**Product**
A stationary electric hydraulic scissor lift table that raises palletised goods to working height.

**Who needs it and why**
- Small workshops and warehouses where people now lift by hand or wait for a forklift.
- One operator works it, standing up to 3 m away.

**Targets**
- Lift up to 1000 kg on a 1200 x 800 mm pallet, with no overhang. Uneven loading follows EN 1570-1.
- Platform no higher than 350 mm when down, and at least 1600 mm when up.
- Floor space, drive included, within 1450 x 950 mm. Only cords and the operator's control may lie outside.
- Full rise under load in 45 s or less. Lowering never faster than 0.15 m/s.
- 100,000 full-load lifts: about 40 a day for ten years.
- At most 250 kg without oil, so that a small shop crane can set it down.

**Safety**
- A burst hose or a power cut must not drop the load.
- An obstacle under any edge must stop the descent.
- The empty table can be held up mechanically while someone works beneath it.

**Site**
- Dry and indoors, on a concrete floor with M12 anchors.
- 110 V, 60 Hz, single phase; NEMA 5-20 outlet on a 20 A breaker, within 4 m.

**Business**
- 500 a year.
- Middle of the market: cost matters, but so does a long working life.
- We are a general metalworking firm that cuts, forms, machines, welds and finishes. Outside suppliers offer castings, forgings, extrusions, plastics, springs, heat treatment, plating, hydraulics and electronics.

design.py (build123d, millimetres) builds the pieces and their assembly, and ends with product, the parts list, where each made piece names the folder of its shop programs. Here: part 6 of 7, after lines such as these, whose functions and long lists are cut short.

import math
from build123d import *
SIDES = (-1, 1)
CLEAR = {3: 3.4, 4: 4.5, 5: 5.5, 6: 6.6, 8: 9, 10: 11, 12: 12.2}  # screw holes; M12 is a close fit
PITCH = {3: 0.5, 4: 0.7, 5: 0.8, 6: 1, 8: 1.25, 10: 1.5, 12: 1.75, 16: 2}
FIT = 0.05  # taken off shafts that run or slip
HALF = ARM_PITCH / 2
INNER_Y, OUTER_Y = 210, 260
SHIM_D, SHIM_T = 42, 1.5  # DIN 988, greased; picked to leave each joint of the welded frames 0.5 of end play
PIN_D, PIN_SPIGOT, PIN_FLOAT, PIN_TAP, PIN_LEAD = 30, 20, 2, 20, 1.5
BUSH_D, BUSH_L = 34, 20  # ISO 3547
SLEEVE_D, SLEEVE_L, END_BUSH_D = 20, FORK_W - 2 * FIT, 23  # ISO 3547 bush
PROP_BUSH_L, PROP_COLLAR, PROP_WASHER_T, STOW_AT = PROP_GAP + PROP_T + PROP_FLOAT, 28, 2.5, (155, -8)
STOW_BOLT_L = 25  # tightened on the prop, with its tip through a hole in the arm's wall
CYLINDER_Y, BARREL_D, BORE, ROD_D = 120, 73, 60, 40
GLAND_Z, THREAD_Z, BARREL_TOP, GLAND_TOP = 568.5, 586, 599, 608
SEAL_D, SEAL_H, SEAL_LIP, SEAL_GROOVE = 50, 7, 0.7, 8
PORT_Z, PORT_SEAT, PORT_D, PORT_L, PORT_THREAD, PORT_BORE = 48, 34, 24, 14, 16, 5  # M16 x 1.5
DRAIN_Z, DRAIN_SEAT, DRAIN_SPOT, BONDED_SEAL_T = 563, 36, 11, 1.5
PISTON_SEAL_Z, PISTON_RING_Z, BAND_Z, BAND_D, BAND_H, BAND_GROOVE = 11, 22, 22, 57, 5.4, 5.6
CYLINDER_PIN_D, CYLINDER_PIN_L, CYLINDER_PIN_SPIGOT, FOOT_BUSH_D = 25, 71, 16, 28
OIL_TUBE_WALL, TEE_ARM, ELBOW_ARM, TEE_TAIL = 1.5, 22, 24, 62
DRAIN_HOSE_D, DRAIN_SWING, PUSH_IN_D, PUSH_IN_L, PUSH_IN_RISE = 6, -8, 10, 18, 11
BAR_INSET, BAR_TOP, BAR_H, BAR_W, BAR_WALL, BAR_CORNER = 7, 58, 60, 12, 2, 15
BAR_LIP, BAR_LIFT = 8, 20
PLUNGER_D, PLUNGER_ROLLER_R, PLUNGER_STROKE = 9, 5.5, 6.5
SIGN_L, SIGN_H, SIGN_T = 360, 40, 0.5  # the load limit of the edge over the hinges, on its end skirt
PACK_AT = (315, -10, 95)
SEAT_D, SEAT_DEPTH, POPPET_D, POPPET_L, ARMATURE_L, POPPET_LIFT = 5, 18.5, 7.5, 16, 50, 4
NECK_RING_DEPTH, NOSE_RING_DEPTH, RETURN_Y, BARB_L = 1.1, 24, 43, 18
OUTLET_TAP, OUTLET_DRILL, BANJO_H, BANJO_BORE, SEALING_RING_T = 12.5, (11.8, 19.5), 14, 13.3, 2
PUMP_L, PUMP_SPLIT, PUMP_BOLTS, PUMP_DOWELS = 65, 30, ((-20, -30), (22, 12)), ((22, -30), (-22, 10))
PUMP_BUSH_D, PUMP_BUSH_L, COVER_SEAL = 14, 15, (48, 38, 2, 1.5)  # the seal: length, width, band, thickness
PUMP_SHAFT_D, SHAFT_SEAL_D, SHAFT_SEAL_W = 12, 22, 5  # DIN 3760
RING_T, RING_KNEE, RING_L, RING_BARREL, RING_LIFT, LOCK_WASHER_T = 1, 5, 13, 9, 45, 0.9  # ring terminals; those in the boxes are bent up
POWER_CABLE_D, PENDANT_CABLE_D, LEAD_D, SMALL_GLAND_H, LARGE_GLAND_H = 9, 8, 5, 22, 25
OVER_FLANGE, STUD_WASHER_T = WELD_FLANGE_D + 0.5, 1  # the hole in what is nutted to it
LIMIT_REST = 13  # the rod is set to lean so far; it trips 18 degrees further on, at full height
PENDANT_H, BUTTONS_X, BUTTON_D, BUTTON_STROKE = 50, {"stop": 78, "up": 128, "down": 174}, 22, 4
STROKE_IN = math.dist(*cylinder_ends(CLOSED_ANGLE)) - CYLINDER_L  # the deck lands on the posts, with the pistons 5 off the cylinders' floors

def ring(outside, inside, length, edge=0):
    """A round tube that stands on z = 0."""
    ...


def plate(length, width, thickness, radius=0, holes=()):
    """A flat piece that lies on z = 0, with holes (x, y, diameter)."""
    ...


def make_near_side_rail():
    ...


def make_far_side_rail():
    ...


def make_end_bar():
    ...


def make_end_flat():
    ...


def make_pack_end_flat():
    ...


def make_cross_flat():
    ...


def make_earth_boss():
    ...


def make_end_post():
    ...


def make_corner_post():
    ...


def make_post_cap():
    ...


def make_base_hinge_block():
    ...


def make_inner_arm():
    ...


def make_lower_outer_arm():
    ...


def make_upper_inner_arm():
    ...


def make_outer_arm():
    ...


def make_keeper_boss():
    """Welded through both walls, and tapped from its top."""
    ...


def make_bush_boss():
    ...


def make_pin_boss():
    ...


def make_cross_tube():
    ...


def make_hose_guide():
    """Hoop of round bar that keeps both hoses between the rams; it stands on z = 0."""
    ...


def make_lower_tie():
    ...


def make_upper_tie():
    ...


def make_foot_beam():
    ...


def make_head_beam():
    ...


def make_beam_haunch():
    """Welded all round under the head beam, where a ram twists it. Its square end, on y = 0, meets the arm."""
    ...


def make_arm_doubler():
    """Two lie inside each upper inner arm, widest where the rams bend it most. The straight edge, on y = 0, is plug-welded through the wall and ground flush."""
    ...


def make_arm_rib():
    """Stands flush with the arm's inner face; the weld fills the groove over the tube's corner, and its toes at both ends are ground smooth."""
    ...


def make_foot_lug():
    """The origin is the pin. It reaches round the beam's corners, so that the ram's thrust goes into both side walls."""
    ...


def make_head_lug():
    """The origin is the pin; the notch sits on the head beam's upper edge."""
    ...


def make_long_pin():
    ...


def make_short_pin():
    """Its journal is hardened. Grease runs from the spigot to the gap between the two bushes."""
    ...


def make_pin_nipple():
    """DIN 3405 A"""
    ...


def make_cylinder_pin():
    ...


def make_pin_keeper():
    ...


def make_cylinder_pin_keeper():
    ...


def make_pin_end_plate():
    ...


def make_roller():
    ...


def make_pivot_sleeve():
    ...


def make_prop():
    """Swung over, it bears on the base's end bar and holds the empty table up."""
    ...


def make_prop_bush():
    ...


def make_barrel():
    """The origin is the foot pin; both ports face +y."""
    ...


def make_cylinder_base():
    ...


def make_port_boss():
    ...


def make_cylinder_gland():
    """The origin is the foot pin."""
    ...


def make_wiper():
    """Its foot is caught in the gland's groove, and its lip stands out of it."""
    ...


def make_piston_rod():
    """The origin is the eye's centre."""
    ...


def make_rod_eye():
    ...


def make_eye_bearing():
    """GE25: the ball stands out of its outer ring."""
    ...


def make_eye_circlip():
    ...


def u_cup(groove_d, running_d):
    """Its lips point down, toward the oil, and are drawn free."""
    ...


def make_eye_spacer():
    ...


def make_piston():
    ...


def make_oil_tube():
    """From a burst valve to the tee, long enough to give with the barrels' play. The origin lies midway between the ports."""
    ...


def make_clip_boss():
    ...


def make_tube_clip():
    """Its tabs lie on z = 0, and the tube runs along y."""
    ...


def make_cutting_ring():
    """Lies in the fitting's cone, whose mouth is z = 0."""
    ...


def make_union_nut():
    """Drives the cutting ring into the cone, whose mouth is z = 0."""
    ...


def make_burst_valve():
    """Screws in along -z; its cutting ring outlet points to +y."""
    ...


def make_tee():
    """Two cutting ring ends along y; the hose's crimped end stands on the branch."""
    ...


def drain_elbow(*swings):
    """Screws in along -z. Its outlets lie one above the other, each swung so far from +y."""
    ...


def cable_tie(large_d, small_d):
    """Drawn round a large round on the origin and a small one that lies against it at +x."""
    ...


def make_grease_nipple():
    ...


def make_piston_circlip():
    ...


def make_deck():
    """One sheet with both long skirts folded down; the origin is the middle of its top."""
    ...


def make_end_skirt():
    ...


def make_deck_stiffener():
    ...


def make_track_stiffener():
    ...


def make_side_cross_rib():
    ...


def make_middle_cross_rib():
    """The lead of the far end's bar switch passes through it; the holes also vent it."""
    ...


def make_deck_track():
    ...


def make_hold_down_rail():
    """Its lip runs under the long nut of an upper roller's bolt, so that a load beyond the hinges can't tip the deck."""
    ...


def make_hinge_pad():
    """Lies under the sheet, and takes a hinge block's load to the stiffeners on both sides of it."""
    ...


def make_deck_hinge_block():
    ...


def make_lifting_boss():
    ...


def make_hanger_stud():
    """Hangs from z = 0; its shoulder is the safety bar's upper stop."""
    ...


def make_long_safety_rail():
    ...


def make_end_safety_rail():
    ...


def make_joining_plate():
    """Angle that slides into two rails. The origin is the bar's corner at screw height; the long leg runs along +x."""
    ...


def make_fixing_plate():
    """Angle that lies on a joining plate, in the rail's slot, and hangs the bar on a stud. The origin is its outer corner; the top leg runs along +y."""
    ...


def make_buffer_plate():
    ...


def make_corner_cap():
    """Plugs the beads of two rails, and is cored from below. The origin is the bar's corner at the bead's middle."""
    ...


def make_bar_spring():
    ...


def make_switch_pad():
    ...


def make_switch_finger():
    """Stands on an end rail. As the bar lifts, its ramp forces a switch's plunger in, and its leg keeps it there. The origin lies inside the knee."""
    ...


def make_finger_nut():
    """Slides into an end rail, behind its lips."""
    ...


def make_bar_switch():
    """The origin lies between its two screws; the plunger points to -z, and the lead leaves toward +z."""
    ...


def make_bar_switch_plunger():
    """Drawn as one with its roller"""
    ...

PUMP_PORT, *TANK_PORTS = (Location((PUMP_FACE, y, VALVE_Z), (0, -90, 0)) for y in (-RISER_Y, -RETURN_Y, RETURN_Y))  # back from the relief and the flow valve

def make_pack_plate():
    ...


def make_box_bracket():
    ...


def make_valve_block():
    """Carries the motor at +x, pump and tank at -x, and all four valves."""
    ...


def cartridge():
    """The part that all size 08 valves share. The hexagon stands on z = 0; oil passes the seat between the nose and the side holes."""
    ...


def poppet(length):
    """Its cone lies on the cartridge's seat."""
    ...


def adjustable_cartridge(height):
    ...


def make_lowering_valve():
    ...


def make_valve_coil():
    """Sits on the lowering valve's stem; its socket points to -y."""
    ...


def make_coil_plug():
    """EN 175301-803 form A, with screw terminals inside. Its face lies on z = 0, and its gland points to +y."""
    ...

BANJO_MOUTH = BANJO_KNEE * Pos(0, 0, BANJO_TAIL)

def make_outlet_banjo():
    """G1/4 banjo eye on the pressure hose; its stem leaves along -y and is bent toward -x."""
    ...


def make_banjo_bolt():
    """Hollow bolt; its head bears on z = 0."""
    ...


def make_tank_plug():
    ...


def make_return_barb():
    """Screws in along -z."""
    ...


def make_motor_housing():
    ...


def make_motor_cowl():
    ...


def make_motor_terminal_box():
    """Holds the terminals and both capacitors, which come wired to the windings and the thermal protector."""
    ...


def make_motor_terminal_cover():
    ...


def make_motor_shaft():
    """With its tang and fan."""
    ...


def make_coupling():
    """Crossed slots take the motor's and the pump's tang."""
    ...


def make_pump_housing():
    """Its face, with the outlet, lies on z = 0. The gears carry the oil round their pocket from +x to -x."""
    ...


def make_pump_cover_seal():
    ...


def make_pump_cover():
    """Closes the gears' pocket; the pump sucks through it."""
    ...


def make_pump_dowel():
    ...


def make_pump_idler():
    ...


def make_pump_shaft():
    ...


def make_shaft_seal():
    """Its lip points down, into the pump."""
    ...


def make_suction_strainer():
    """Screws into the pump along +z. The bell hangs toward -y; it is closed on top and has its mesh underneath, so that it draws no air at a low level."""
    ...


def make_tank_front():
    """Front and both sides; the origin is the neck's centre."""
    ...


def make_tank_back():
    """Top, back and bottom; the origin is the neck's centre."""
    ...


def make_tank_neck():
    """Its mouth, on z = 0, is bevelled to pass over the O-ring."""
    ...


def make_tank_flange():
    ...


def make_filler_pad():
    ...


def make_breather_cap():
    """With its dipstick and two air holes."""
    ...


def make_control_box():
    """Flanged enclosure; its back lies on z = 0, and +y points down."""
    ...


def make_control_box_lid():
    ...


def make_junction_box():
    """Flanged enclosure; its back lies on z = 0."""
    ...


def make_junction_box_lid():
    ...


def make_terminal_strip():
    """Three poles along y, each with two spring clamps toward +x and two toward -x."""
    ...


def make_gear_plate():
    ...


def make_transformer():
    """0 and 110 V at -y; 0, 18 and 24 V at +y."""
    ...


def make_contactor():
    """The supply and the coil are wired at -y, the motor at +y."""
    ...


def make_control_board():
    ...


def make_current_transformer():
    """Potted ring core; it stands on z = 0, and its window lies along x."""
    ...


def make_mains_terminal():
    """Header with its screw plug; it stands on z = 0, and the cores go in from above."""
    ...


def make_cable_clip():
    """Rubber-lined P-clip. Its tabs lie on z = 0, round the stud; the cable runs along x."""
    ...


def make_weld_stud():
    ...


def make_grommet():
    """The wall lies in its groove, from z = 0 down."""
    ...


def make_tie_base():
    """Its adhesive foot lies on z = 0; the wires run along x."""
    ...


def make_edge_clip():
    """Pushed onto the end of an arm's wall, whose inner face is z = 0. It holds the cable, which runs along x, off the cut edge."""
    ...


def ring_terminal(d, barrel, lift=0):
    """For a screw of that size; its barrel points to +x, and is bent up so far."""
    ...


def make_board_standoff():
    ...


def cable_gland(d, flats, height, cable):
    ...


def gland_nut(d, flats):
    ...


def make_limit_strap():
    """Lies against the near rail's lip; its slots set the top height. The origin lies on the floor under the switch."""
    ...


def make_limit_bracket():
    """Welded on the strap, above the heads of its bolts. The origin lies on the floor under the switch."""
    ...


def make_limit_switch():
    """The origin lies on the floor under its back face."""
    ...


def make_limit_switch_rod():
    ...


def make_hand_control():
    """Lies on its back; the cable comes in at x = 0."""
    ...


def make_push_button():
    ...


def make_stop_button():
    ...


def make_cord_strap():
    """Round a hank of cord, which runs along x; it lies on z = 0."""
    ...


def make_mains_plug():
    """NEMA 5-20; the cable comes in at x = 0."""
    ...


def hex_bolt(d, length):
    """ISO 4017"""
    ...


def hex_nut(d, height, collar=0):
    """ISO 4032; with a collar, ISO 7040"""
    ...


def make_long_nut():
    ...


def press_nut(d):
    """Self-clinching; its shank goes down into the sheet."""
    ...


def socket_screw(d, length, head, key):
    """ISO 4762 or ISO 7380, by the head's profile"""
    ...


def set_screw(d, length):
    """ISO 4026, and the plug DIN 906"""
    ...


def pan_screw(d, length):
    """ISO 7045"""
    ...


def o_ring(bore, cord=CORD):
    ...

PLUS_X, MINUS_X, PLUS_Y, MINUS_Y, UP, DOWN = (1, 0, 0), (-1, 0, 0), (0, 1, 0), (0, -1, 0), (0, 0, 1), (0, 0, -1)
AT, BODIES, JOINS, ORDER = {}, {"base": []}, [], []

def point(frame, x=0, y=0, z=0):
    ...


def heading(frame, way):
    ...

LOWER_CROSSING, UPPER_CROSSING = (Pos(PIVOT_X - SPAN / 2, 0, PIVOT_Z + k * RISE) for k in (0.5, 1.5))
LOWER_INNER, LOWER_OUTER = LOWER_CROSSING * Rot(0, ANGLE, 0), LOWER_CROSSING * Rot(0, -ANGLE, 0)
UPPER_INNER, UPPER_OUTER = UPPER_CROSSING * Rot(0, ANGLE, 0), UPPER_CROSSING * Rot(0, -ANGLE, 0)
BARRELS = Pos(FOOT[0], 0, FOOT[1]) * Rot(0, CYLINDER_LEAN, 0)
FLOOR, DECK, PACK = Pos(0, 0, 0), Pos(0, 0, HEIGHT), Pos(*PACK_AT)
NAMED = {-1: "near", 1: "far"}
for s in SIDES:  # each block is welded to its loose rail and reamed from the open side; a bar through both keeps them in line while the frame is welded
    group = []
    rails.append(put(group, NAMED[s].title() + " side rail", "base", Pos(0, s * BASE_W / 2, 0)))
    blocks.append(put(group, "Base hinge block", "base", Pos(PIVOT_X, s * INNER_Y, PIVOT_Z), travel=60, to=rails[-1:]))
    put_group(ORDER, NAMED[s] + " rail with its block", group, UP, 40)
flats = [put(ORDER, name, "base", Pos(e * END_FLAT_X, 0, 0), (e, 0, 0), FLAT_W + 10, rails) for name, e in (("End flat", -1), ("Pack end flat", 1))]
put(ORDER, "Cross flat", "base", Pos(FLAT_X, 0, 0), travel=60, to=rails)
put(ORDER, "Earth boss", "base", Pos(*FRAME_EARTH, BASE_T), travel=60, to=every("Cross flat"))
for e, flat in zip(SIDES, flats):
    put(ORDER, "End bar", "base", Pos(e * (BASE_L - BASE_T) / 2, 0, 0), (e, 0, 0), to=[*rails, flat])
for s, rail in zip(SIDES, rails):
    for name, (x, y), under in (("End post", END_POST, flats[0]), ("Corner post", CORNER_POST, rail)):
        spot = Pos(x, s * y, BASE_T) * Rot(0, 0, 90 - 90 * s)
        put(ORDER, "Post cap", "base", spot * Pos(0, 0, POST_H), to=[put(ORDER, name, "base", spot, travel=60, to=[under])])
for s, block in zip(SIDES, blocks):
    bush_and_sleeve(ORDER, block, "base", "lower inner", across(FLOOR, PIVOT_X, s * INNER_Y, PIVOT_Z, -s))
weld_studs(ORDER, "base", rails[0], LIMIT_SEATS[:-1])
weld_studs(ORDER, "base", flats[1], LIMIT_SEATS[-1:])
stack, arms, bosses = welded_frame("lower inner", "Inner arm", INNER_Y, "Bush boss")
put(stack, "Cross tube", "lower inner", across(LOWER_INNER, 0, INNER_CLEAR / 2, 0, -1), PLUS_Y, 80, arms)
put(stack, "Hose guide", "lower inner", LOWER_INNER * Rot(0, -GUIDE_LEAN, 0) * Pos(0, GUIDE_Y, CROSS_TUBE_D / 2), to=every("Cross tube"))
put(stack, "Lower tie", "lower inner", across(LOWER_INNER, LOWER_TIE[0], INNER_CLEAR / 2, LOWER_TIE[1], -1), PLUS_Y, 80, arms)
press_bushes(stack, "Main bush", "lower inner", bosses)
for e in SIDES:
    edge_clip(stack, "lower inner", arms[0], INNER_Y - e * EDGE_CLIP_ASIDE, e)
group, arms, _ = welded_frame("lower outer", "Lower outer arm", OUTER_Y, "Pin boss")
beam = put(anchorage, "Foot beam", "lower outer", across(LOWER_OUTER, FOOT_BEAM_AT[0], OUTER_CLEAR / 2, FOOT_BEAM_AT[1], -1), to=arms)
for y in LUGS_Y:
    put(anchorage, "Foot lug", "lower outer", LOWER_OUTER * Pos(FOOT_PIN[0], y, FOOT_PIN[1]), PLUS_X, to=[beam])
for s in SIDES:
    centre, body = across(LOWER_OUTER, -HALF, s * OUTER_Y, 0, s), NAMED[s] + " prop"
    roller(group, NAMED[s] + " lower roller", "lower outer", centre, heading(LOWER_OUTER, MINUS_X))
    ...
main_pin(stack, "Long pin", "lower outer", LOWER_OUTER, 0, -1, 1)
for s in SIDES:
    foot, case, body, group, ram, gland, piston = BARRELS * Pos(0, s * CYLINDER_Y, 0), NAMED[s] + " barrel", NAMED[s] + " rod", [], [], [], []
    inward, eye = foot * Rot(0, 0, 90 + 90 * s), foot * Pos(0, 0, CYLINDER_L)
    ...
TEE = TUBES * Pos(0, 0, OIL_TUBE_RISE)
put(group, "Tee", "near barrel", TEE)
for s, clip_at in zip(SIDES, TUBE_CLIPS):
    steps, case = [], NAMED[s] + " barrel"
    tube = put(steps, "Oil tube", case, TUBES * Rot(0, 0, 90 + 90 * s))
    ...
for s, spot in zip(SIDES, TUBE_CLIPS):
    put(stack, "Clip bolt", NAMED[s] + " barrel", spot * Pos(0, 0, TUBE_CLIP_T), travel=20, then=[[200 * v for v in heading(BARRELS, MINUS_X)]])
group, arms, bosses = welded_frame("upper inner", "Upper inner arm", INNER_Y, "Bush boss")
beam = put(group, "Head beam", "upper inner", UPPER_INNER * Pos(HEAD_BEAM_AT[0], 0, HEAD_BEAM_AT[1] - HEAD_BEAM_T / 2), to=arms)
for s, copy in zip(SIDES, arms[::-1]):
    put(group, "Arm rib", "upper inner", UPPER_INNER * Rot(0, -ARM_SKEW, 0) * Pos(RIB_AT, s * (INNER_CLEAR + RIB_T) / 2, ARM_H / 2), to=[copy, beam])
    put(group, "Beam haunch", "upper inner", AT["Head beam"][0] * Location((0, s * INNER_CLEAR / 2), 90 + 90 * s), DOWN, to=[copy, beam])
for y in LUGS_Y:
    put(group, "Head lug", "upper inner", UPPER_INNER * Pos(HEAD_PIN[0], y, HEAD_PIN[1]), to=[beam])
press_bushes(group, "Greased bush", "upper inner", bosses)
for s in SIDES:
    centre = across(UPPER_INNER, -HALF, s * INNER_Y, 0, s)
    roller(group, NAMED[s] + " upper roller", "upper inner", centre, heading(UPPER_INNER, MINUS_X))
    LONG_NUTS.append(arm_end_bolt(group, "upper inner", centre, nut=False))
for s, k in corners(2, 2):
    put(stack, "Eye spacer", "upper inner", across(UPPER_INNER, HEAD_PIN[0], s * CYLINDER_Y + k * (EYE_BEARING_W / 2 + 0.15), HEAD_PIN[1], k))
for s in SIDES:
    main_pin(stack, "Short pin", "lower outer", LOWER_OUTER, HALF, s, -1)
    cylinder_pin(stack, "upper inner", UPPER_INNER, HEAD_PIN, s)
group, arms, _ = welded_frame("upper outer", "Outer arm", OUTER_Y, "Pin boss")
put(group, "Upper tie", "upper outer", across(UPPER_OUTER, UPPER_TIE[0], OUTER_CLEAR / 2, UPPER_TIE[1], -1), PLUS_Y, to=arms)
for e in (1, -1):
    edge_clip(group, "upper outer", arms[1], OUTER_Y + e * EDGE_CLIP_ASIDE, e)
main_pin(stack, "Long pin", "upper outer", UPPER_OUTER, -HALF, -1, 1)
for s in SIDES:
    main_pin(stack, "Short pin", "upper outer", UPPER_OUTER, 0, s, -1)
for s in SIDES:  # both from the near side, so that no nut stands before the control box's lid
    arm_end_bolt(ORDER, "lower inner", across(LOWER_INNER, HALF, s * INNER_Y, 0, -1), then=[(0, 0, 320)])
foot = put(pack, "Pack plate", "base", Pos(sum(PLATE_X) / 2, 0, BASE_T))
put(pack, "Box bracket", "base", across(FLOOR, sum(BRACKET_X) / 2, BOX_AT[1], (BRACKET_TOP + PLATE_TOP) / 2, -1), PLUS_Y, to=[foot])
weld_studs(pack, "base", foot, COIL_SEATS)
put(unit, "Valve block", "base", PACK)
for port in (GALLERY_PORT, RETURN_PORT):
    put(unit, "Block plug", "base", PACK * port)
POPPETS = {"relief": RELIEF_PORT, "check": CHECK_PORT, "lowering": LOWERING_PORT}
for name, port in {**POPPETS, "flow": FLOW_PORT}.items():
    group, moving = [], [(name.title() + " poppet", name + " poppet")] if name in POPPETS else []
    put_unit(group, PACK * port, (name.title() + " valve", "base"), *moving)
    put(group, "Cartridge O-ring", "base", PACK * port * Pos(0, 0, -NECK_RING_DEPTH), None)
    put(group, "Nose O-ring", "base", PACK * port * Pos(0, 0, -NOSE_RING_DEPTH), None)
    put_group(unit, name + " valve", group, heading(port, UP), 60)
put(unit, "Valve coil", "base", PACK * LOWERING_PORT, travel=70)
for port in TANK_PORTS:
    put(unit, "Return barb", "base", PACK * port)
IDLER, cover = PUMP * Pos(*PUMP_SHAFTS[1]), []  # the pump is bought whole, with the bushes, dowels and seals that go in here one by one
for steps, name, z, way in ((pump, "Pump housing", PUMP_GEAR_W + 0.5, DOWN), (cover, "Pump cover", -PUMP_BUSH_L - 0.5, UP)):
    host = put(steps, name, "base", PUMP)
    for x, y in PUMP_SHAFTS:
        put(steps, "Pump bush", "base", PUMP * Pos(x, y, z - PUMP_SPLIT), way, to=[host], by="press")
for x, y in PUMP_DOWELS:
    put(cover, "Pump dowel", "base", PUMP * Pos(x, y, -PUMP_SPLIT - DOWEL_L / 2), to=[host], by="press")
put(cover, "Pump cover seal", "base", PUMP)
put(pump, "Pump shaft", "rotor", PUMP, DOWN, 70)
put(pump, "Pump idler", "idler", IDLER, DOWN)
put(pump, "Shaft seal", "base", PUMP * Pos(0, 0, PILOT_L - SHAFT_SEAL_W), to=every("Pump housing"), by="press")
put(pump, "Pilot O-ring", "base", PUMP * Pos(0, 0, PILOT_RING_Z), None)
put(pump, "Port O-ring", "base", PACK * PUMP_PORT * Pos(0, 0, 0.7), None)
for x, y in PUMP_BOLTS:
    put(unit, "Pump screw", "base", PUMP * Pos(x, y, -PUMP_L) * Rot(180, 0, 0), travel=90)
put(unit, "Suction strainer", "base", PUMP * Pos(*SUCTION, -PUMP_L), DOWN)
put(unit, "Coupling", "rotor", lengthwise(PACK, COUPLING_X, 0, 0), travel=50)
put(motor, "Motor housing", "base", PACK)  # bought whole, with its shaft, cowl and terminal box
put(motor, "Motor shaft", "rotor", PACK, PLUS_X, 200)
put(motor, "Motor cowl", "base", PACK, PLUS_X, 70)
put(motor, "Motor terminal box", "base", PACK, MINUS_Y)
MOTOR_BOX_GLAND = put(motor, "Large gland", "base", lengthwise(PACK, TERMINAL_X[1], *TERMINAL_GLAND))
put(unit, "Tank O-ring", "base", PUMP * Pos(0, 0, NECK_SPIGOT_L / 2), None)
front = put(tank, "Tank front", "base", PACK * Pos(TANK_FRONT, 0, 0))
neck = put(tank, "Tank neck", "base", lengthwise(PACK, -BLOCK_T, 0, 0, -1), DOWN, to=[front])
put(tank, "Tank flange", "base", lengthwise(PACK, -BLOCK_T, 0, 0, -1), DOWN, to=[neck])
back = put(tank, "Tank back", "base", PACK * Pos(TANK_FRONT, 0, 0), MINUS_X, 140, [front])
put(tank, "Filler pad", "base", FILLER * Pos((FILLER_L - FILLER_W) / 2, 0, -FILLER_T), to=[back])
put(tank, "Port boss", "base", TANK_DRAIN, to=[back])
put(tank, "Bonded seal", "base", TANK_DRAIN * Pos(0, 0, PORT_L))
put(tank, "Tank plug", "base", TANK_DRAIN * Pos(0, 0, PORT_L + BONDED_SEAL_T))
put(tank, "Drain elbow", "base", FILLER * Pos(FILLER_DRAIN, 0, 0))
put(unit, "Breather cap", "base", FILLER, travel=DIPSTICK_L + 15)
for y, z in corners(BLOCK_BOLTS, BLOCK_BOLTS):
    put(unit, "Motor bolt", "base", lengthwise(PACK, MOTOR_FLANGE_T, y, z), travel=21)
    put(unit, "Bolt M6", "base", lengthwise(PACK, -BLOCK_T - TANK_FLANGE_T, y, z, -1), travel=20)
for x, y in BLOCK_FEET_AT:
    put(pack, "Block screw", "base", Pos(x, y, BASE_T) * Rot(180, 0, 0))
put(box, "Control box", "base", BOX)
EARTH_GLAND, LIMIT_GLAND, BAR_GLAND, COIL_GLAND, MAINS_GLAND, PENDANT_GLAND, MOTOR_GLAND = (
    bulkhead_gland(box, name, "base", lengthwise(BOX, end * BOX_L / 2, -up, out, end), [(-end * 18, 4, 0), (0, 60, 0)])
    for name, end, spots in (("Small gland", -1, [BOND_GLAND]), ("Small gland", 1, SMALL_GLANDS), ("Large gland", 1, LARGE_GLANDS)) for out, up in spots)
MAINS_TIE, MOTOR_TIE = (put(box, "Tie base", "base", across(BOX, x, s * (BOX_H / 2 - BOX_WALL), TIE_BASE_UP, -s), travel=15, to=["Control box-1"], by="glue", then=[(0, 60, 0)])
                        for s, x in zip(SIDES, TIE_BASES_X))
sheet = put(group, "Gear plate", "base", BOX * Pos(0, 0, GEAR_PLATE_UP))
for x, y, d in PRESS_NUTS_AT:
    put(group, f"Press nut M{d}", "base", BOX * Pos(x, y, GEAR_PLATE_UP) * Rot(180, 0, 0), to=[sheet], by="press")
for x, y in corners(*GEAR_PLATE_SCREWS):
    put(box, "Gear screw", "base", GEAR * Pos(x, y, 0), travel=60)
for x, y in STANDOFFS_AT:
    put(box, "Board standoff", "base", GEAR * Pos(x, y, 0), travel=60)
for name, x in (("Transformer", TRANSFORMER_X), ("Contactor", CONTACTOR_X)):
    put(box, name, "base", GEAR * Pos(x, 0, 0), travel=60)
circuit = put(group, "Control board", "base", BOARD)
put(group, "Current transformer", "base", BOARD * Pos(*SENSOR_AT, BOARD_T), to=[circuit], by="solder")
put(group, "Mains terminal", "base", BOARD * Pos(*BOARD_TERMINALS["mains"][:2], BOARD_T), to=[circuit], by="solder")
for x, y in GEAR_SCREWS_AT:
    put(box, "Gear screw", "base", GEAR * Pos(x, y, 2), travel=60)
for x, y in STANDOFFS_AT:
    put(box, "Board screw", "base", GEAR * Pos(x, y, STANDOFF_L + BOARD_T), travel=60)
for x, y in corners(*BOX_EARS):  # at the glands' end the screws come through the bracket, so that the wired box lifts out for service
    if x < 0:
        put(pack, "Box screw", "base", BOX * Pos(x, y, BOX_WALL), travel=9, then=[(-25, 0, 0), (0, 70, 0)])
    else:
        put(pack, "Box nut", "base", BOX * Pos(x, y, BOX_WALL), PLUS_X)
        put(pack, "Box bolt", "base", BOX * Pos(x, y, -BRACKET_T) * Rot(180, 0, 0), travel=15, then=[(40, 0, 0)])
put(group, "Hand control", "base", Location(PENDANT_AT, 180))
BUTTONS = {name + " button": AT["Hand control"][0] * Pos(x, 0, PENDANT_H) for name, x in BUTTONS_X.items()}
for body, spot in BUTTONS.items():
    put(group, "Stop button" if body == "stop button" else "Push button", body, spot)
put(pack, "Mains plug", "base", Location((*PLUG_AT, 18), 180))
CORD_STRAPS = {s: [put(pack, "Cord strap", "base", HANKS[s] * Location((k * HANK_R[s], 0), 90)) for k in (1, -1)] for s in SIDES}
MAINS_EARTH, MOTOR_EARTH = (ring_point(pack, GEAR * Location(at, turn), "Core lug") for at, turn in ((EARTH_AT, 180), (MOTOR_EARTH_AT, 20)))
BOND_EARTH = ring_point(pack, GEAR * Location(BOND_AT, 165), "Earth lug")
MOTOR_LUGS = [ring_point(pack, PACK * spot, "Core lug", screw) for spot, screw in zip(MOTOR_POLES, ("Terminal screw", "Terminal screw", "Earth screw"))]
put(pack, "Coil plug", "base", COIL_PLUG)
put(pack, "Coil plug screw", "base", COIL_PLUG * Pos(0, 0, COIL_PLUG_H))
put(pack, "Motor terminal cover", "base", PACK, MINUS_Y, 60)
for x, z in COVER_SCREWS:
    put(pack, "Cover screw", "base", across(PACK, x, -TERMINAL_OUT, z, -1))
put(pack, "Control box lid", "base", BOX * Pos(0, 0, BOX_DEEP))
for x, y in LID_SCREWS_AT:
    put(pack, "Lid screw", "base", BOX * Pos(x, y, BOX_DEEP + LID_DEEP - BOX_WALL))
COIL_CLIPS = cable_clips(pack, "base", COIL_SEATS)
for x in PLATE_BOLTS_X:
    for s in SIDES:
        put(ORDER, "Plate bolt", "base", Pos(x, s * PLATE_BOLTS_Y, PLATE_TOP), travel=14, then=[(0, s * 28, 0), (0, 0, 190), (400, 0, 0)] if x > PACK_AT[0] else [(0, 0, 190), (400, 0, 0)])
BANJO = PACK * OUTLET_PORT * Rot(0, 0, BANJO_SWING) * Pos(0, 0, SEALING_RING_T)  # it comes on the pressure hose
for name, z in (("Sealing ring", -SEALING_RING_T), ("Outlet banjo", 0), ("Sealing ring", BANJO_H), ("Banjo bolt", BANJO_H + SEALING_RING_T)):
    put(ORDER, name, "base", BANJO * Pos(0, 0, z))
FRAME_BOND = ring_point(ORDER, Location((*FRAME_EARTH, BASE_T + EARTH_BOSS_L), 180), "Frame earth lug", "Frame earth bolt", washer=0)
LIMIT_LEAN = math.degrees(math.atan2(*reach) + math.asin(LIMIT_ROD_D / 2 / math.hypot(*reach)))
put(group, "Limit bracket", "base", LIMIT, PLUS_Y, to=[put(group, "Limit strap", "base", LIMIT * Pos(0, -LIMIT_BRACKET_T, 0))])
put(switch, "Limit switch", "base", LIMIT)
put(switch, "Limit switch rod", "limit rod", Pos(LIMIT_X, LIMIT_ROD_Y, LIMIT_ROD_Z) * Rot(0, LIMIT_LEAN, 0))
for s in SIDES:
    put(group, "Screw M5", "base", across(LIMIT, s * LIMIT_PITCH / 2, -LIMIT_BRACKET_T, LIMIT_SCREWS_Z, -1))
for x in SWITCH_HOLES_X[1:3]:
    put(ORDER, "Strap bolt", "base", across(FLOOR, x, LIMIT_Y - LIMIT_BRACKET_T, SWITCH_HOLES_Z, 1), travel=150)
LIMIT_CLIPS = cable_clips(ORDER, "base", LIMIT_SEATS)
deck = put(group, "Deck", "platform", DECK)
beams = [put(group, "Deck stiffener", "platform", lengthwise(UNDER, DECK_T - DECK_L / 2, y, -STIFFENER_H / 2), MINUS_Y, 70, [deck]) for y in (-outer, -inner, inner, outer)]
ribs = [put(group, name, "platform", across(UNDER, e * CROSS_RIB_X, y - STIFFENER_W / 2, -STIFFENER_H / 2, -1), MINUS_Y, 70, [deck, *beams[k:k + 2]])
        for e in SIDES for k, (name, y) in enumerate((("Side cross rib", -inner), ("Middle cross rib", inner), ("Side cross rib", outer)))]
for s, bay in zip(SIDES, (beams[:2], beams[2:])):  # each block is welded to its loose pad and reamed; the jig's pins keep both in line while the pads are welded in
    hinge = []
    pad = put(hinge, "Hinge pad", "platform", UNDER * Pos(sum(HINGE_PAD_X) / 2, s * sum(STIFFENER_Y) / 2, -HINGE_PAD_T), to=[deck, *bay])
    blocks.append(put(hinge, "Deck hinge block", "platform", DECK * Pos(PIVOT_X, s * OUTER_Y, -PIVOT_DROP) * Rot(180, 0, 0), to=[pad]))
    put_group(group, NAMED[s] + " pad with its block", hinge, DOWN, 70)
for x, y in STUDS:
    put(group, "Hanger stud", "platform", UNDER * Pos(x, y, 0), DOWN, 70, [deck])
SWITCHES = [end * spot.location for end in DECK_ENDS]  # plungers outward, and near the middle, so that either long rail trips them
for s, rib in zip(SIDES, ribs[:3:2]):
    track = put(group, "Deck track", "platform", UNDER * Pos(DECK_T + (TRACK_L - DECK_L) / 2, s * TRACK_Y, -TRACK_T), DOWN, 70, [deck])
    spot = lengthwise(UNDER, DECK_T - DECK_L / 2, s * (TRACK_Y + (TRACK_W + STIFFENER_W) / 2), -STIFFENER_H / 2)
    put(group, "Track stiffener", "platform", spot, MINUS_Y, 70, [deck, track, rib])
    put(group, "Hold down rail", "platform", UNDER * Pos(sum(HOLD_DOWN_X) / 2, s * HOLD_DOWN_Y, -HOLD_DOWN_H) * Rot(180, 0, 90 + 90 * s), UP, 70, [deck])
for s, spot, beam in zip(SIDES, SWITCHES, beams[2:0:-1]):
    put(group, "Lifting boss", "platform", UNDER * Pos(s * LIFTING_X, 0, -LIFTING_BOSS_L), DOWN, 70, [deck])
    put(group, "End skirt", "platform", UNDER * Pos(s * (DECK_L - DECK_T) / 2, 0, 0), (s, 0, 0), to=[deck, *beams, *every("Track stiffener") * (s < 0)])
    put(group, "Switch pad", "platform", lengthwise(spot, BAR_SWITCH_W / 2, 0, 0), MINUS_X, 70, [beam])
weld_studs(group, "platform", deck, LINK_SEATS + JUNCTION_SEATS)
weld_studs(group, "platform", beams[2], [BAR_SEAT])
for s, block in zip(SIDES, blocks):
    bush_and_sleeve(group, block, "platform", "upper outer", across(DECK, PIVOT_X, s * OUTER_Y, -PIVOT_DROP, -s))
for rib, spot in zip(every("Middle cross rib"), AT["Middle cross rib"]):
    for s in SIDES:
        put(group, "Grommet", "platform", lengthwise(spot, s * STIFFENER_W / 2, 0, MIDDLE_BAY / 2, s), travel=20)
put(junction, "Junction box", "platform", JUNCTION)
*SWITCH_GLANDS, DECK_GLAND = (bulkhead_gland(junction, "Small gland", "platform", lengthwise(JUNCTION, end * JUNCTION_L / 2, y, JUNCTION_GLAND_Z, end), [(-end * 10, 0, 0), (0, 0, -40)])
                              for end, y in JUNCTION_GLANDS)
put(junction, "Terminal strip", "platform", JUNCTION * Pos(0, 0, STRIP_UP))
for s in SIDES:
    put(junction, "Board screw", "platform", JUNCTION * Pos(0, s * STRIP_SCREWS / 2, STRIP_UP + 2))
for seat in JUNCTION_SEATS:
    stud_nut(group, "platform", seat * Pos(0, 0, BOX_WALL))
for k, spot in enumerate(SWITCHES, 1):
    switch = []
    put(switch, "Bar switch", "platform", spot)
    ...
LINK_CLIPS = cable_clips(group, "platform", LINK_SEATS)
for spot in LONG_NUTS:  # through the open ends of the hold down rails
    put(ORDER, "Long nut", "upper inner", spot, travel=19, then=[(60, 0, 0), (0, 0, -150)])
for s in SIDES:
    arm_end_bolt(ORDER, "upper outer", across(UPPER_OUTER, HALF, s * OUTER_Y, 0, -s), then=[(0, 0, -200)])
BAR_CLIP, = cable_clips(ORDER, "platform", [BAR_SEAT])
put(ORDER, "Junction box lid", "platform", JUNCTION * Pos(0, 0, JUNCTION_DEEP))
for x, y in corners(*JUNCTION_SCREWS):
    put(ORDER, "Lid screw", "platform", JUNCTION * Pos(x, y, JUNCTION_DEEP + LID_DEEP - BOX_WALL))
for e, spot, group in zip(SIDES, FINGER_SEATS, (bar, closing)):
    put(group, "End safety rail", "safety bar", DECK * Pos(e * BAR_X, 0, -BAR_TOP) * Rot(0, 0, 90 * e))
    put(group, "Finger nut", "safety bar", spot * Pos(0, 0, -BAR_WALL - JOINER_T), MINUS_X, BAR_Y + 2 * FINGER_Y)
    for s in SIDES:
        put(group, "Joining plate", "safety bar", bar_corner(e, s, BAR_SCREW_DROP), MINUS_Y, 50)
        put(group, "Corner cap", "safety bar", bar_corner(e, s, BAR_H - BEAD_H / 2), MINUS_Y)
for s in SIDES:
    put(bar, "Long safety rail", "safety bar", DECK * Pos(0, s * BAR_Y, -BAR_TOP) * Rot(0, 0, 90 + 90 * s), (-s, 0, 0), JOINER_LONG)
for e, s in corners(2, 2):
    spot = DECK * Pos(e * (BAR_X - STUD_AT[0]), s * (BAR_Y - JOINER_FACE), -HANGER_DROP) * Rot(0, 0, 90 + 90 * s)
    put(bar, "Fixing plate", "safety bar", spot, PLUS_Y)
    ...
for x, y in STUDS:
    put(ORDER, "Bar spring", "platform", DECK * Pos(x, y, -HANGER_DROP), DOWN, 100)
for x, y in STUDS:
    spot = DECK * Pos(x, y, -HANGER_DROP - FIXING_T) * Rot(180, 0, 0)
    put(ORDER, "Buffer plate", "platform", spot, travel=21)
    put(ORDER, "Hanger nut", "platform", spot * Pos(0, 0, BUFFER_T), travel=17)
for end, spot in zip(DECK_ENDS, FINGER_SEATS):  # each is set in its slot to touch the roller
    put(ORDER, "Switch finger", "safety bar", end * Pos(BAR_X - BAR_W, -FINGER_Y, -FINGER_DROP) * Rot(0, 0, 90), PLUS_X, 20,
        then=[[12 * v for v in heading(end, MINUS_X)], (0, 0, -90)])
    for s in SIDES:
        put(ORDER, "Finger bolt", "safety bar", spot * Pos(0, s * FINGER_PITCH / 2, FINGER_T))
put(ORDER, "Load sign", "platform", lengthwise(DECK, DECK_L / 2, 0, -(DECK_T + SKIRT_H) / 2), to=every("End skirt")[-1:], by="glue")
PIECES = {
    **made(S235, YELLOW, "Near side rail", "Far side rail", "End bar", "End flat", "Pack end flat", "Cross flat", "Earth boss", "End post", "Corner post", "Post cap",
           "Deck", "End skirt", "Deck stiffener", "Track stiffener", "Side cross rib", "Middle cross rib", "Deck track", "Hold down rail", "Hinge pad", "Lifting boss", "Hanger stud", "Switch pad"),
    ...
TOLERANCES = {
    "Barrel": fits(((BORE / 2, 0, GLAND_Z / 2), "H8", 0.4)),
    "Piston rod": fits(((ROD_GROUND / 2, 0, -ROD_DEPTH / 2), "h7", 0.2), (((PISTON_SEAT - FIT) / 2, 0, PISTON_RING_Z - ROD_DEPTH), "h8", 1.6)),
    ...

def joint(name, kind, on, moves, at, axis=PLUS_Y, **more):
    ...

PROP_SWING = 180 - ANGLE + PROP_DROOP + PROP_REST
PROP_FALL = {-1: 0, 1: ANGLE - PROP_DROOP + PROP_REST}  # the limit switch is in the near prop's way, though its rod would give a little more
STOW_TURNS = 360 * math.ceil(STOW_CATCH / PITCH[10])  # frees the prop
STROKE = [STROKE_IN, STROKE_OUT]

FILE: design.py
JOINTS = [
    joint("base hinge", "hinge", "base", "lower inner", point(LOWER_INNER, HALF)),
    joint("lower crossing", "hinge", "lower inner", "lower outer", point(LOWER_CROSSING)),
    joint("hinge end joint", "hinge", "lower outer", "upper inner", point(LOWER_OUTER, HALF)),
    joint("roller end joint", "hinge", "lower inner", "upper outer", point(LOWER_INNER, -HALF)),
    joint("deck hinge", "hinge", "upper outer", "platform", point(UPPER_OUTER, HALF)),
    *[joint(f"{NAMED[s]} cylinder foot", "hinge", "lower outer", f"{NAMED[s]} barrel", point(BARRELS, 0, s * CYLINDER_Y)) for s in SIDES],
    joint("lift", "slide", "near barrel", "near rod", point(BARRELS, 0, -CYLINDER_Y, GLAND_Z), heading(BARRELS, UP), range=STROKE),
    joint("second ram", "slide", "far barrel", "far rod", point(BARRELS, 0, CYLINDER_Y, GLAND_Z), heading(BARRELS, UP), range=STROKE),
    *[joint(f"{NAMED[s]} lower roller", "hinge", "lower outer", f"{NAMED[s]} lower roller", point(LOWER_OUTER, -HALF, s * OUTER_Y)) for s in SIDES],
    *[joint(f"{NAMED[s]} upper roller", "hinge", "upper inner", f"{NAMED[s]} upper roller", point(UPPER_INNER, -HALF, s * INNER_Y)) for s in SIDES],
    *[joint(f"{NAMED[s]} prop", "hinge", "lower outer", f"{NAMED[s]} prop", point(AT["Prop"][k]), range=[-PROP_SWING, PROP_FALL[s]], after={f"{NAMED[s]} stow bolt": STOW_TURNS},
            holds_by=[f"Stow bolt-{k + 1}", f"Lower outer arm-{k + 1}"]) for k, s in enumerate(SIDES)],
    *[joint(f"{NAMED[s]} stow bolt", "screw", f"{NAMED[s]} prop", f"{NAMED[s]} stow bolt", point(spot), (0, s, 0), pitch=PITCH[10], comes_out=True,
            range=[0, 360 * STOW_BOLT_L / PITCH[10]]) for s, spot in zip(SIDES, AT["Stow bolt"])],
    joint("motor", "hinge", "base", "rotor", list(PACK_AT), PLUS_X),
    joint("pump idler", "hinge", "base", "idler", point(IDLER, 0, 0, -PUMP_SPLIT), PLUS_X),
    *[joint(name + " valve", "slide", "base", name + " poppet", point(PACK * port), heading(port, UP), range=[0, POPPET_LIFT], **({} if name == "lowering" else {"holds_by": "load"}))
      for name, port in POPPETS.items()],  # "load": the oil lifts them against the valves' own springs
    *[joint(body, "slide", "base", body, point(spot), DOWN, range=[0, BUTTON_STROKE], holds_by=["Stop button-1", "Hand control-1"] if body == "stop button" else "hand")
      for body, spot in BUTTONS.items()],  # the stop button latches until it is turned, and the others spring back
    joint("safety bar", "slide", "platform", "safety bar", point(DECK, 0, 0, -BAR_TOP), UP, range=[0, BAR_LIFT]),  # it can also tilt on its four studs
    *[joint(f"bar switch {k}", "slide", "platform", f"plunger {k}", point(spot), heading(spot, UP), range=[0, PLUNGER_STROKE]) for k, spot in enumerate(SWITCHES, 1)],
    joint("limit rod", "hinge", "base", "limit rod", point(AT["Limit switch rod"][0]), range=[LIMIT_REST - LIMIT_LEAN, LIMIT_REST + 45 - LIMIT_LEAN]),
]
DESIGN_BAR, RELIEF_BAR = 140, 125  # what the oil side is built for, and the valve's setting: 7% over a rated lift-off with its friction
PUMP_FLOW = 4.9  # L/min
PISTON_AREA = math.pi * BORE**2 / 4
LIFT_FORCE = round(2 * RELIEF_BAR * PISTON_AREA / 10)  # both rams stand on one line and move the one axis together
RAM_SPEED = round(PUMP_FLOW * 1e6 / 60 / 2 / PISTON_AREA, 1)
RAM_OIL = -STROKE_IN * PISTON_AREA / 1e6  # litres that each has drawn from the tank


def flow(inlet, outlet, valve=None, bore=4):
    worked = {"open": {valve: POPPET_LIFT}, "shut": {valve: 0}} if valve else {}
    return {"of": "mineral oil", "bar": DESIGN_BAR, "in": inlet, "out": outlet, "bore": bore, **worked}


FROM_PUMP, TO_HOSE = point(PACK * PUMP_PORT, 0, 0, -2), point(BANJO * BANJO_MOUTH, 0, 0, -2)
FROM_RELIEF, FROM_LOWERING = (point(spot, 0, 0, BARB_L - 2) for spot in AT["Return barb"])
FLOWS = [
    flow(FROM_PUMP, TO_HOSE, "check valve", 3),
    flow(FROM_PUMP, FROM_RELIEF, "relief valve", 3),
    flow(TO_HOSE, FROM_LOWERING, "lowering valve", 3),
    *[flow(point(TEE, 0, 0, TEE_TAIL - 2), point(BARRELS, 0, s * (CYLINDER_Y - BORE / 2 - 2), PORT_Z)) for s in SIDES],
]


def copies(name, piece):
    return [place * piece for place in AT[name]]


if __name__ == "__main__":
    assembly = Compound(children=[
        *copies("Near side rail", make_near_side_rail()),  # Near side rail
        *copies("Far side rail", make_far_side_rail()),  # Far side rail
        *copies("End flat", make_end_flat()),  # End flat
        *copies("Pack end flat", make_pack_end_flat()),  # Pack end flat
        *copies("Cross flat", make_cross_flat()),  # Cross flat
        *copies("Earth boss", make_earth_boss()),  # Earth boss
        *copies("Frame earth lug", ring_terminal(6, 6)),  # Frame earth lug
        *copies("Frame earth bolt", hex_bolt(6, 12)),  # Frame earth bolt
        *copies("End bar", make_end_bar()),  # End bar
        *copies("End post", make_end_post()),  # End post
        *copies("Post cap", make_post_cap()),  # Post cap
        *copies("Corner post", make_corner_post()),  # Corner post
        *copies("Base hinge block", make_base_hinge_block()),  # Base hinge block
        *copies("Arm end bush", ring(END_BUSH_D, SLEEVE_D, BUSH_L)),  # Arm end bush
        *copies("Pivot sleeve", make_pivot_sleeve()),  # Pivot sleeve
        *copies("Inner arm", make_inner_arm()),  # Inner arm
        *copies("Bush boss", make_bush_boss()),  # Bush boss
        *copies("Cross tube", make_cross_tube()),  # Cross tube
        *copies("Hose guide", make_hose_guide()),  # Hose guide
        *copies("Lower tie", make_lower_tie()),  # Lower tie
        *copies("Main bush", ring(BUSH_D, PIN_D, BUSH_L)),  # Main bush
        *copies("Greased bush", ring(BUSH_D, PIN_D, BUSH_L)),  # Greased bush
        *copies("Lower outer arm", make_lower_outer_arm()),  # Lower outer arm
        *copies("Pin boss", make_pin_boss()),  # Pin boss
        *copies("Keeper boss", make_keeper_boss()),  # Keeper boss
        *copies("Foot beam", make_foot_beam()),  # Foot beam
        *copies("Foot lug", make_foot_lug()),  # Foot lug
        *copies("Roller", make_roller()),  # Roller
        *copies("Prop bush", make_prop_bush()),  # Prop bush
        *copies("Prop", make_prop()),  # Prop
        *copies("Prop washer", ring(24, 13, PROP_WASHER_T)),  # Prop washer
        *copies("Prop bolt", hex_bolt(12, 80)),  # Prop bolt
        *copies("Spring washer", ring(21.1, CLEAR[12], 2.5)),  # Spring washer
        *copies("Arm end nut", hex_nut(12, 10.8)),  # Arm end nut
        *copies("Stow bolt", hex_bolt(10, STOW_BOLT_L)),  # Stow bolt
        *copies("Shim ring", ring(SHIM_D, PIN_D, SHIM_T)),  # Shim ring
        *copies("Long pin", make_long_pin()),  # Long pin
        *copies("Pin keeper", make_pin_keeper()),  # Pin keeper
        *copies("Keeper bolt", hex_bolt(8, 20)),  # Keeper bolt
        *copies("Pin end plate", make_pin_end_plate()),  # Pin end plate
        *copies("Pin end bolt", hex_bolt(8, 20)),  # Pin end bolt
        *copies("Barrel", make_barrel()),  # Barrel
        *copies("Cylinder base", make_cylinder_base()),  # Cylinder base
        *copies("Port boss", make_port_boss()),  # Port boss
        *copies("Cylinder foot bush", ring(FOOT_BUSH_D, CYLINDER_PIN_D, BUSH_L)),  # Cylinder foot bush
        *copies("Piston rod", make_piston_rod()),  # Piston rod
        *copies("Rod eye", make_rod_eye()),  # Rod eye
        *copies("Eye bearing", make_eye_bearing()),  # Eye bearing
        *copies("Eye circlip", make_eye_circlip()),  # Eye circlip
        *copies("Grease nipple", make_grease_nipple()),  # Grease nipple
        *copies("Cylinder gland", make_cylinder_gland()),  # Cylinder gland
        *copies("Rod seal", u_cup(SEAL_D, ROD_D)),  # Rod seal
        *copies("Wiper", make_wiper()),  # Wiper
        *copies("Gland O-ring", o_ring(55)),  # Gland O-ring
        *copies("Piston", make_piston()),  # Piston
        *copies("Piston seal", u_cup(SEAL_D, BORE)),  # Piston seal
        *copies("Wear band", ring(BORE - FIT, BAND_D, BAND_H)),  # Wear band
        *copies("Piston O-ring", o_ring(25)),  # Piston O-ring
        *copies("Piston circlip", make_piston_circlip()),  # Piston circlip
        *copies("Bonded seal", ring(24, 16.7, BONDED_SEAL_T)),  # Bonded seal
        *copies("Burst valve", make_burst_valve()),  # Burst valve
        *copies("Drain elbow", drain_elbow(0)),  # Drain elbow

        *copies("Double drain elbow", drain_elbow(0, DRAIN_SWING)),  # Double drain elbow
        *copies("Barrel tie", cable_tie(BARREL_D, DRAIN_HOSE_D)),  # Barrel tie
        *copies("Cylinder pin", make_cylinder_pin()),  # Cylinder pin
        *copies("Cylinder pin keeper", make_cylinder_pin_keeper()),  # Cylinder pin keeper
        *copies("Cylinder pin bolt", hex_bolt(8, 12)),  # Cylinder pin bolt
        *copies("Tee", make_tee()),  # Tee
        *copies("Oil tube", make_oil_tube()),  # Oil tube
        *copies("Clip boss", make_clip_boss()),  # Clip boss
        *copies("Tube clip", make_tube_clip()),  # Tube clip
        *copies("Clip bolt", hex_bolt(6, 12)),  # Clip bolt
        *copies("Union nut", make_union_nut()),  # Union nut
        *copies("Cutting ring", make_cutting_ring()),  # Cutting ring
        *copies("Upper inner arm", make_upper_inner_arm()),  # Upper inner arm
        *copies("Head beam", make_head_beam()),  # Head beam
        *copies("Arm rib", make_arm_rib()),  # Arm rib
        *copies("Arm doubler", make_arm_doubler()),  # Arm doubler
        *copies("Beam haunch", make_beam_haunch()),  # Beam haunch
        *copies("Head lug", make_head_lug()),  # Head lug
        *copies("Arm end bolt", hex_bolt(12, 60)),  # Arm end bolt
        *copies("Short pin", make_short_pin()),  # Short pin
        *copies("Pin nipple", make_pin_nipple()),  # Pin nipple
        *copies("Eye spacer", make_eye_spacer()),  # Eye spacer
        *copies("Outer arm", make_outer_arm()),  # Outer arm
        *copies("Upper tie", make_upper_tie()),  # Upper tie
        *copies("Pack plate", make_pack_plate()),  # Pack plate
        *copies("Box bracket", make_box_bracket()),  # Box bracket
        *copies("Valve block", make_valve_block()),  # Valve block
        *copies("Block plug", set_screw(8, 8)),  # Block plug
        *copies("Relief valve", adjustable_cartridge(36)),  # Relief valve
        *copies("Check valve", cartridge()),  # Check valve
        *copies("Flow valve", adjustable_cartridge(24)),  # Flow valve
        *copies("Lowering valve", make_lowering_valve()),  # Lowering valve
        *copies("Relief poppet", poppet(POPPET_L)),  # Relief poppet
        *copies("Check poppet", poppet(POPPET_L)),  # Check poppet
        *copies("Lowering poppet", poppet(ARMATURE_L)),  # Lowering poppet
        *copies("Cartridge O-ring", o_ring(16.4, 2.2)),  # Cartridge O-ring
        *copies("Nose O-ring", o_ring(9.5, 1.8)),  # Nose O-ring
        *copies("Return barb", make_return_barb()),  # Return barb
        *copies("Valve coil", make_valve_coil()),  # Valve coil
        *copies("Coil plug", make_coil_plug()),  # Coil plug
        *copies("Coil plug screw", pan_screw(3, 35)),  # Coil plug screw
        *copies("Outlet banjo", make_outlet_banjo()),  # Outlet banjo
        *copies("Sealing ring", ring(20.6, 13.7, SEALING_RING_T)),  # Sealing ring
        *copies("Banjo bolt", make_banjo_bolt()),  # Banjo bolt
        *copies("Port O-ring", o_ring(6, 1.8)),  # Port O-ring
        *copies("Pump housing", make_pump_housing()),  # Pump housing
        *copies("Pump cover", make_pump_cover()),  # Pump cover
        *copies("Pump bush", ring(PUMP_BUSH_D, PUMP_SHAFT_D + FIT, PUMP_BUSH_L)),  # Pump bush
        *copies("Pump dowel", make_pump_dowel()),  # Pump dowel
        *copies("Pump cover seal", make_pump_cover_seal()),  # Pump cover seal
        *copies("Pump shaft", make_pump_shaft()),  # Pump shaft
        *copies("Pump idler", make_pump_idler()),  # Pump idler
        *copies("Shaft seal", make_shaft_seal()),  # Shaft seal
        *copies("Pilot O-ring", o_ring(27.3)),  # Pilot O-ring
        *copies("Pump screw", socket_screw(8, 80, [(6.5, 0), (6.5, 7.2), (5.8, 8)], 6)),  # Pump screw
        *copies("Suction strainer", make_suction_strainer()),  # Suction strainer
        *copies("Coupling", make_coupling()),  # Coupling
        *copies("Motor housing", make_motor_housing()),  # Motor housing
        *copies("Motor shaft", make_motor_shaft()),  # Motor shaft
        *copies("Motor cowl", make_motor_cowl()),  # Motor cowl
        *copies("Motor terminal box", make_motor_terminal_box()),  # Motor terminal box
        *copies("Motor terminal cover", make_motor_terminal_cover()),  # Motor terminal cover
        *copies("Cover screw", pan_screw(4, 12)),  # Cover screw
        *copies("Terminal screw", pan_screw(4, 6)),  # Terminal screw
        *copies("Large gland", cable_gland(16, 19, LARGE_GLAND_H, POWER_CABLE_D)),  # Large gland
        *copies("Tank O-ring", o_ring(99)),  # Tank O-ring
        *copies("Tank front", make_tank_front()),  # Tank front
        *copies("Tank neck", make_tank_neck()),  # Tank neck
        *copies("Tank flange", make_tank_flange()),  # Tank flange
        *copies("Tank back", make_tank_back()),  # Tank back
        *copies("Filler pad", make_filler_pad()),  # Filler pad
        *copies("Tank plug", make_tank_plug()),  # Tank plug
        *copies("Breather cap", make_breather_cap()),  # Breather cap
        *copies("Motor bolt", hex_bolt(6, 20)),  # Motor bolt
        *copies("Bolt M6", hex_bolt(6, 16)),  # Bolt M6
        *copies("Block screw", socket_screw(10, 20, [(8.75, 0), (8.75, 0.8), (7.95, 2.2), (3.8, 5.5)], 6)),  # Block screw
        *copies("Control box", make_control_box()),  # Control box
        *copies("Gear plate", make_gear_plate()),  # Gear plate
        *copies("Press nut M4", press_nut(4)),  # Press nut M4
        *copies("Press nut M3", press_nut(3)),  # Press nut M3
        *copies("Gear screw", pan_screw(4, 6)),  # Gear screw
        *copies("Earth lug", ring_terminal(4, 6, RING_LIFT)),  # Earth lug
        *copies("Core lug", ring_terminal(4, 5, RING_LIFT)),  # Core lug
        *copies("Lock washer", ring(7.6, 4.1, LOCK_WASHER_T)),  # Lock washer
        *copies("Earth screw", pan_screw(4, 6)),  # Earth screw
        *copies("Board standoff", make_board_standoff()),  # Board standoff
        *copies("Transformer", make_transformer()),  # Transformer
        *copies("Contactor", make_contactor()),  # Contactor
        *copies("Control board", make_control_board()),  # Control board
        *copies("Current transformer", make_current_transformer()),  # Current transformer
        *copies("Mains terminal", make_mains_terminal()),  # Mains terminal
        *copies("Board screw", pan_screw(3, 6)),  # Board screw
        *copies("Control box lid", make_control_box_lid()),  # Control box lid
        *copies("Lid screw", socket_screw(4, 16, [(3.5, 0), (3.5, 3.6), (3.1, 4)], 3)),  # Lid screw
        *copies("Box screw", hex_bolt(4, 8)),  # Box screw
        *copies("Box bolt", hex_bolt(4, 10)),  # Box bolt
        *copies("Box nut", hex_nut(4, 3.2)),  # Box nut
        *copies("Small gland", cable_gland(12, 15, SMALL_GLAND_H, LEAD_D)),  # Small gland
        *copies("Small gland nut", gland_nut(12, 15)),  # Small gland nut
        *copies("Large gland nut", gland_nut(16, 19)),  # Large gland nut
        *copies("Plate bolt", hex_bolt(8, 10)),  # Plate bolt
        *copies("Limit switch", make_limit_switch()),  # Limit switch
        *copies("Limit switch rod", make_limit_switch_rod()),  # Limit switch rod
        *copies("Limit strap", make_limit_strap()),  # Limit strap
        *copies("Limit bracket", make_limit_bracket()),  # Limit bracket
        *copies("Screw M5", pan_screw(5, 10)),  # Screw M5
        *copies("Strap bolt", hex_bolt(6, 10)),  # Strap bolt
        *copies("Cable clip", make_cable_clip()),  # Cable clip
        *copies("Edge clip", make_edge_clip()),  # Edge clip
        *copies("Tie base", make_tie_base()),  # Tie base
        *copies("Weld stud", make_weld_stud()),  # Weld stud
        *copies("Stud washer", ring(10, 5.3, STUD_WASHER_T)),  # Stud washer
        *copies("Stud nut", hex_nut(5, 4.7, 1.5)),  # Stud nut
        *copies("Grommet", make_grommet()),  # Grommet
        *copies("Junction box", make_junction_box()),  # Junction box
        *copies("Junction box lid", make_junction_box_lid()),  # Junction box lid
        *copies("Terminal strip", make_terminal_strip()),  # Terminal strip
        *copies("Deck", make_deck()),  # Deck
        *copies("Deck stiffener", make_deck_stiffener()),  # Deck stiffener
        *copies("Track stiffener", make_track_stiffener()),  # Track stiffener
        *copies("Side cross rib", make_side_cross_rib()),  # Side cross rib
        *copies("Middle cross rib", make_middle_cross_rib()),  # Middle cross rib
        *copies("Hinge pad", make_hinge_pad()),  # Hinge pad
        *copies("Deck hinge block", make_deck_hinge_block()),  # Deck hinge block
        *copies("Hanger stud", make_hanger_stud()),  # Hanger stud
        *copies("Deck track", make_deck_track()),  # Deck track
        *copies("Hold down rail", make_hold_down_rail()),  # Hold down rail
        *copies("Long nut", make_long_nut()),  # Long nut
        *copies("Lifting boss", make_lifting_boss()),  # Lifting boss
        *copies("End skirt", make_end_skirt()),  # End skirt
        *copies("Switch pad", make_switch_pad()),  # Switch pad
        *copies("Bar switch", make_bar_switch()),  # Bar switch
        *copies("Bar switch plunger", make_bar_switch_plunger()),  # Bar switch plunger
        *copies("Switch screw", pan_screw(4, 20)),  # Switch screw
        *copies("End safety rail", make_end_safety_rail()),  # End safety rail
        *copies("Finger nut", make_finger_nut()),  # Finger nut
        *copies("Switch finger", make_switch_finger()),  # Switch finger
        *copies("Finger bolt", hex_bolt(5, 10)),  # Finger bolt
        *copies("Joining plate", make_joining_plate()),  # Joining plate
        *copies("Corner cap", make_corner_cap()),  # Corner cap
        *copies("Long safety rail", make_long_safety_rail()),  # Long safety rail
        *copies("Fixing plate", make_fixing_plate()),  # Fixing plate
        *copies("Rail set screw", set_screw(5, 8)),  # Rail set screw
        *copies("Bar spring", make_bar_spring()),  # Bar spring
        *copies("Buffer plate", make_buffer_plate()),  # Buffer plate
        *copies("Hanger nut", hex_nut(8, 6.8, 2.4)),  # Hanger nut
        *copies("Load sign", plate(SIGN_L, SIGN_H, SIGN_T, 3)),  # Load sign
        *copies("Hand control", make_hand_control()),  # Hand control
        *copies("Stop button", make_stop_button()),  # Stop button
        *copies("Push button", make_push_button()),  # Push button
        *copies("Mains plug", make_mains_plug()),  # Mains plug
        *copies("Cord strap", make_cord_strap()),  # Cord strap
    ])

    product = {
        "name": "Electric hydraulic double scissor lift table, 1000 kg",
        "yearly": 500,
        "pieces": PIECES,
        "tolerances": TOLERANCES,

        "bodies": BODIES,
        "joins": JOINS,
        "joints": JOINTS,
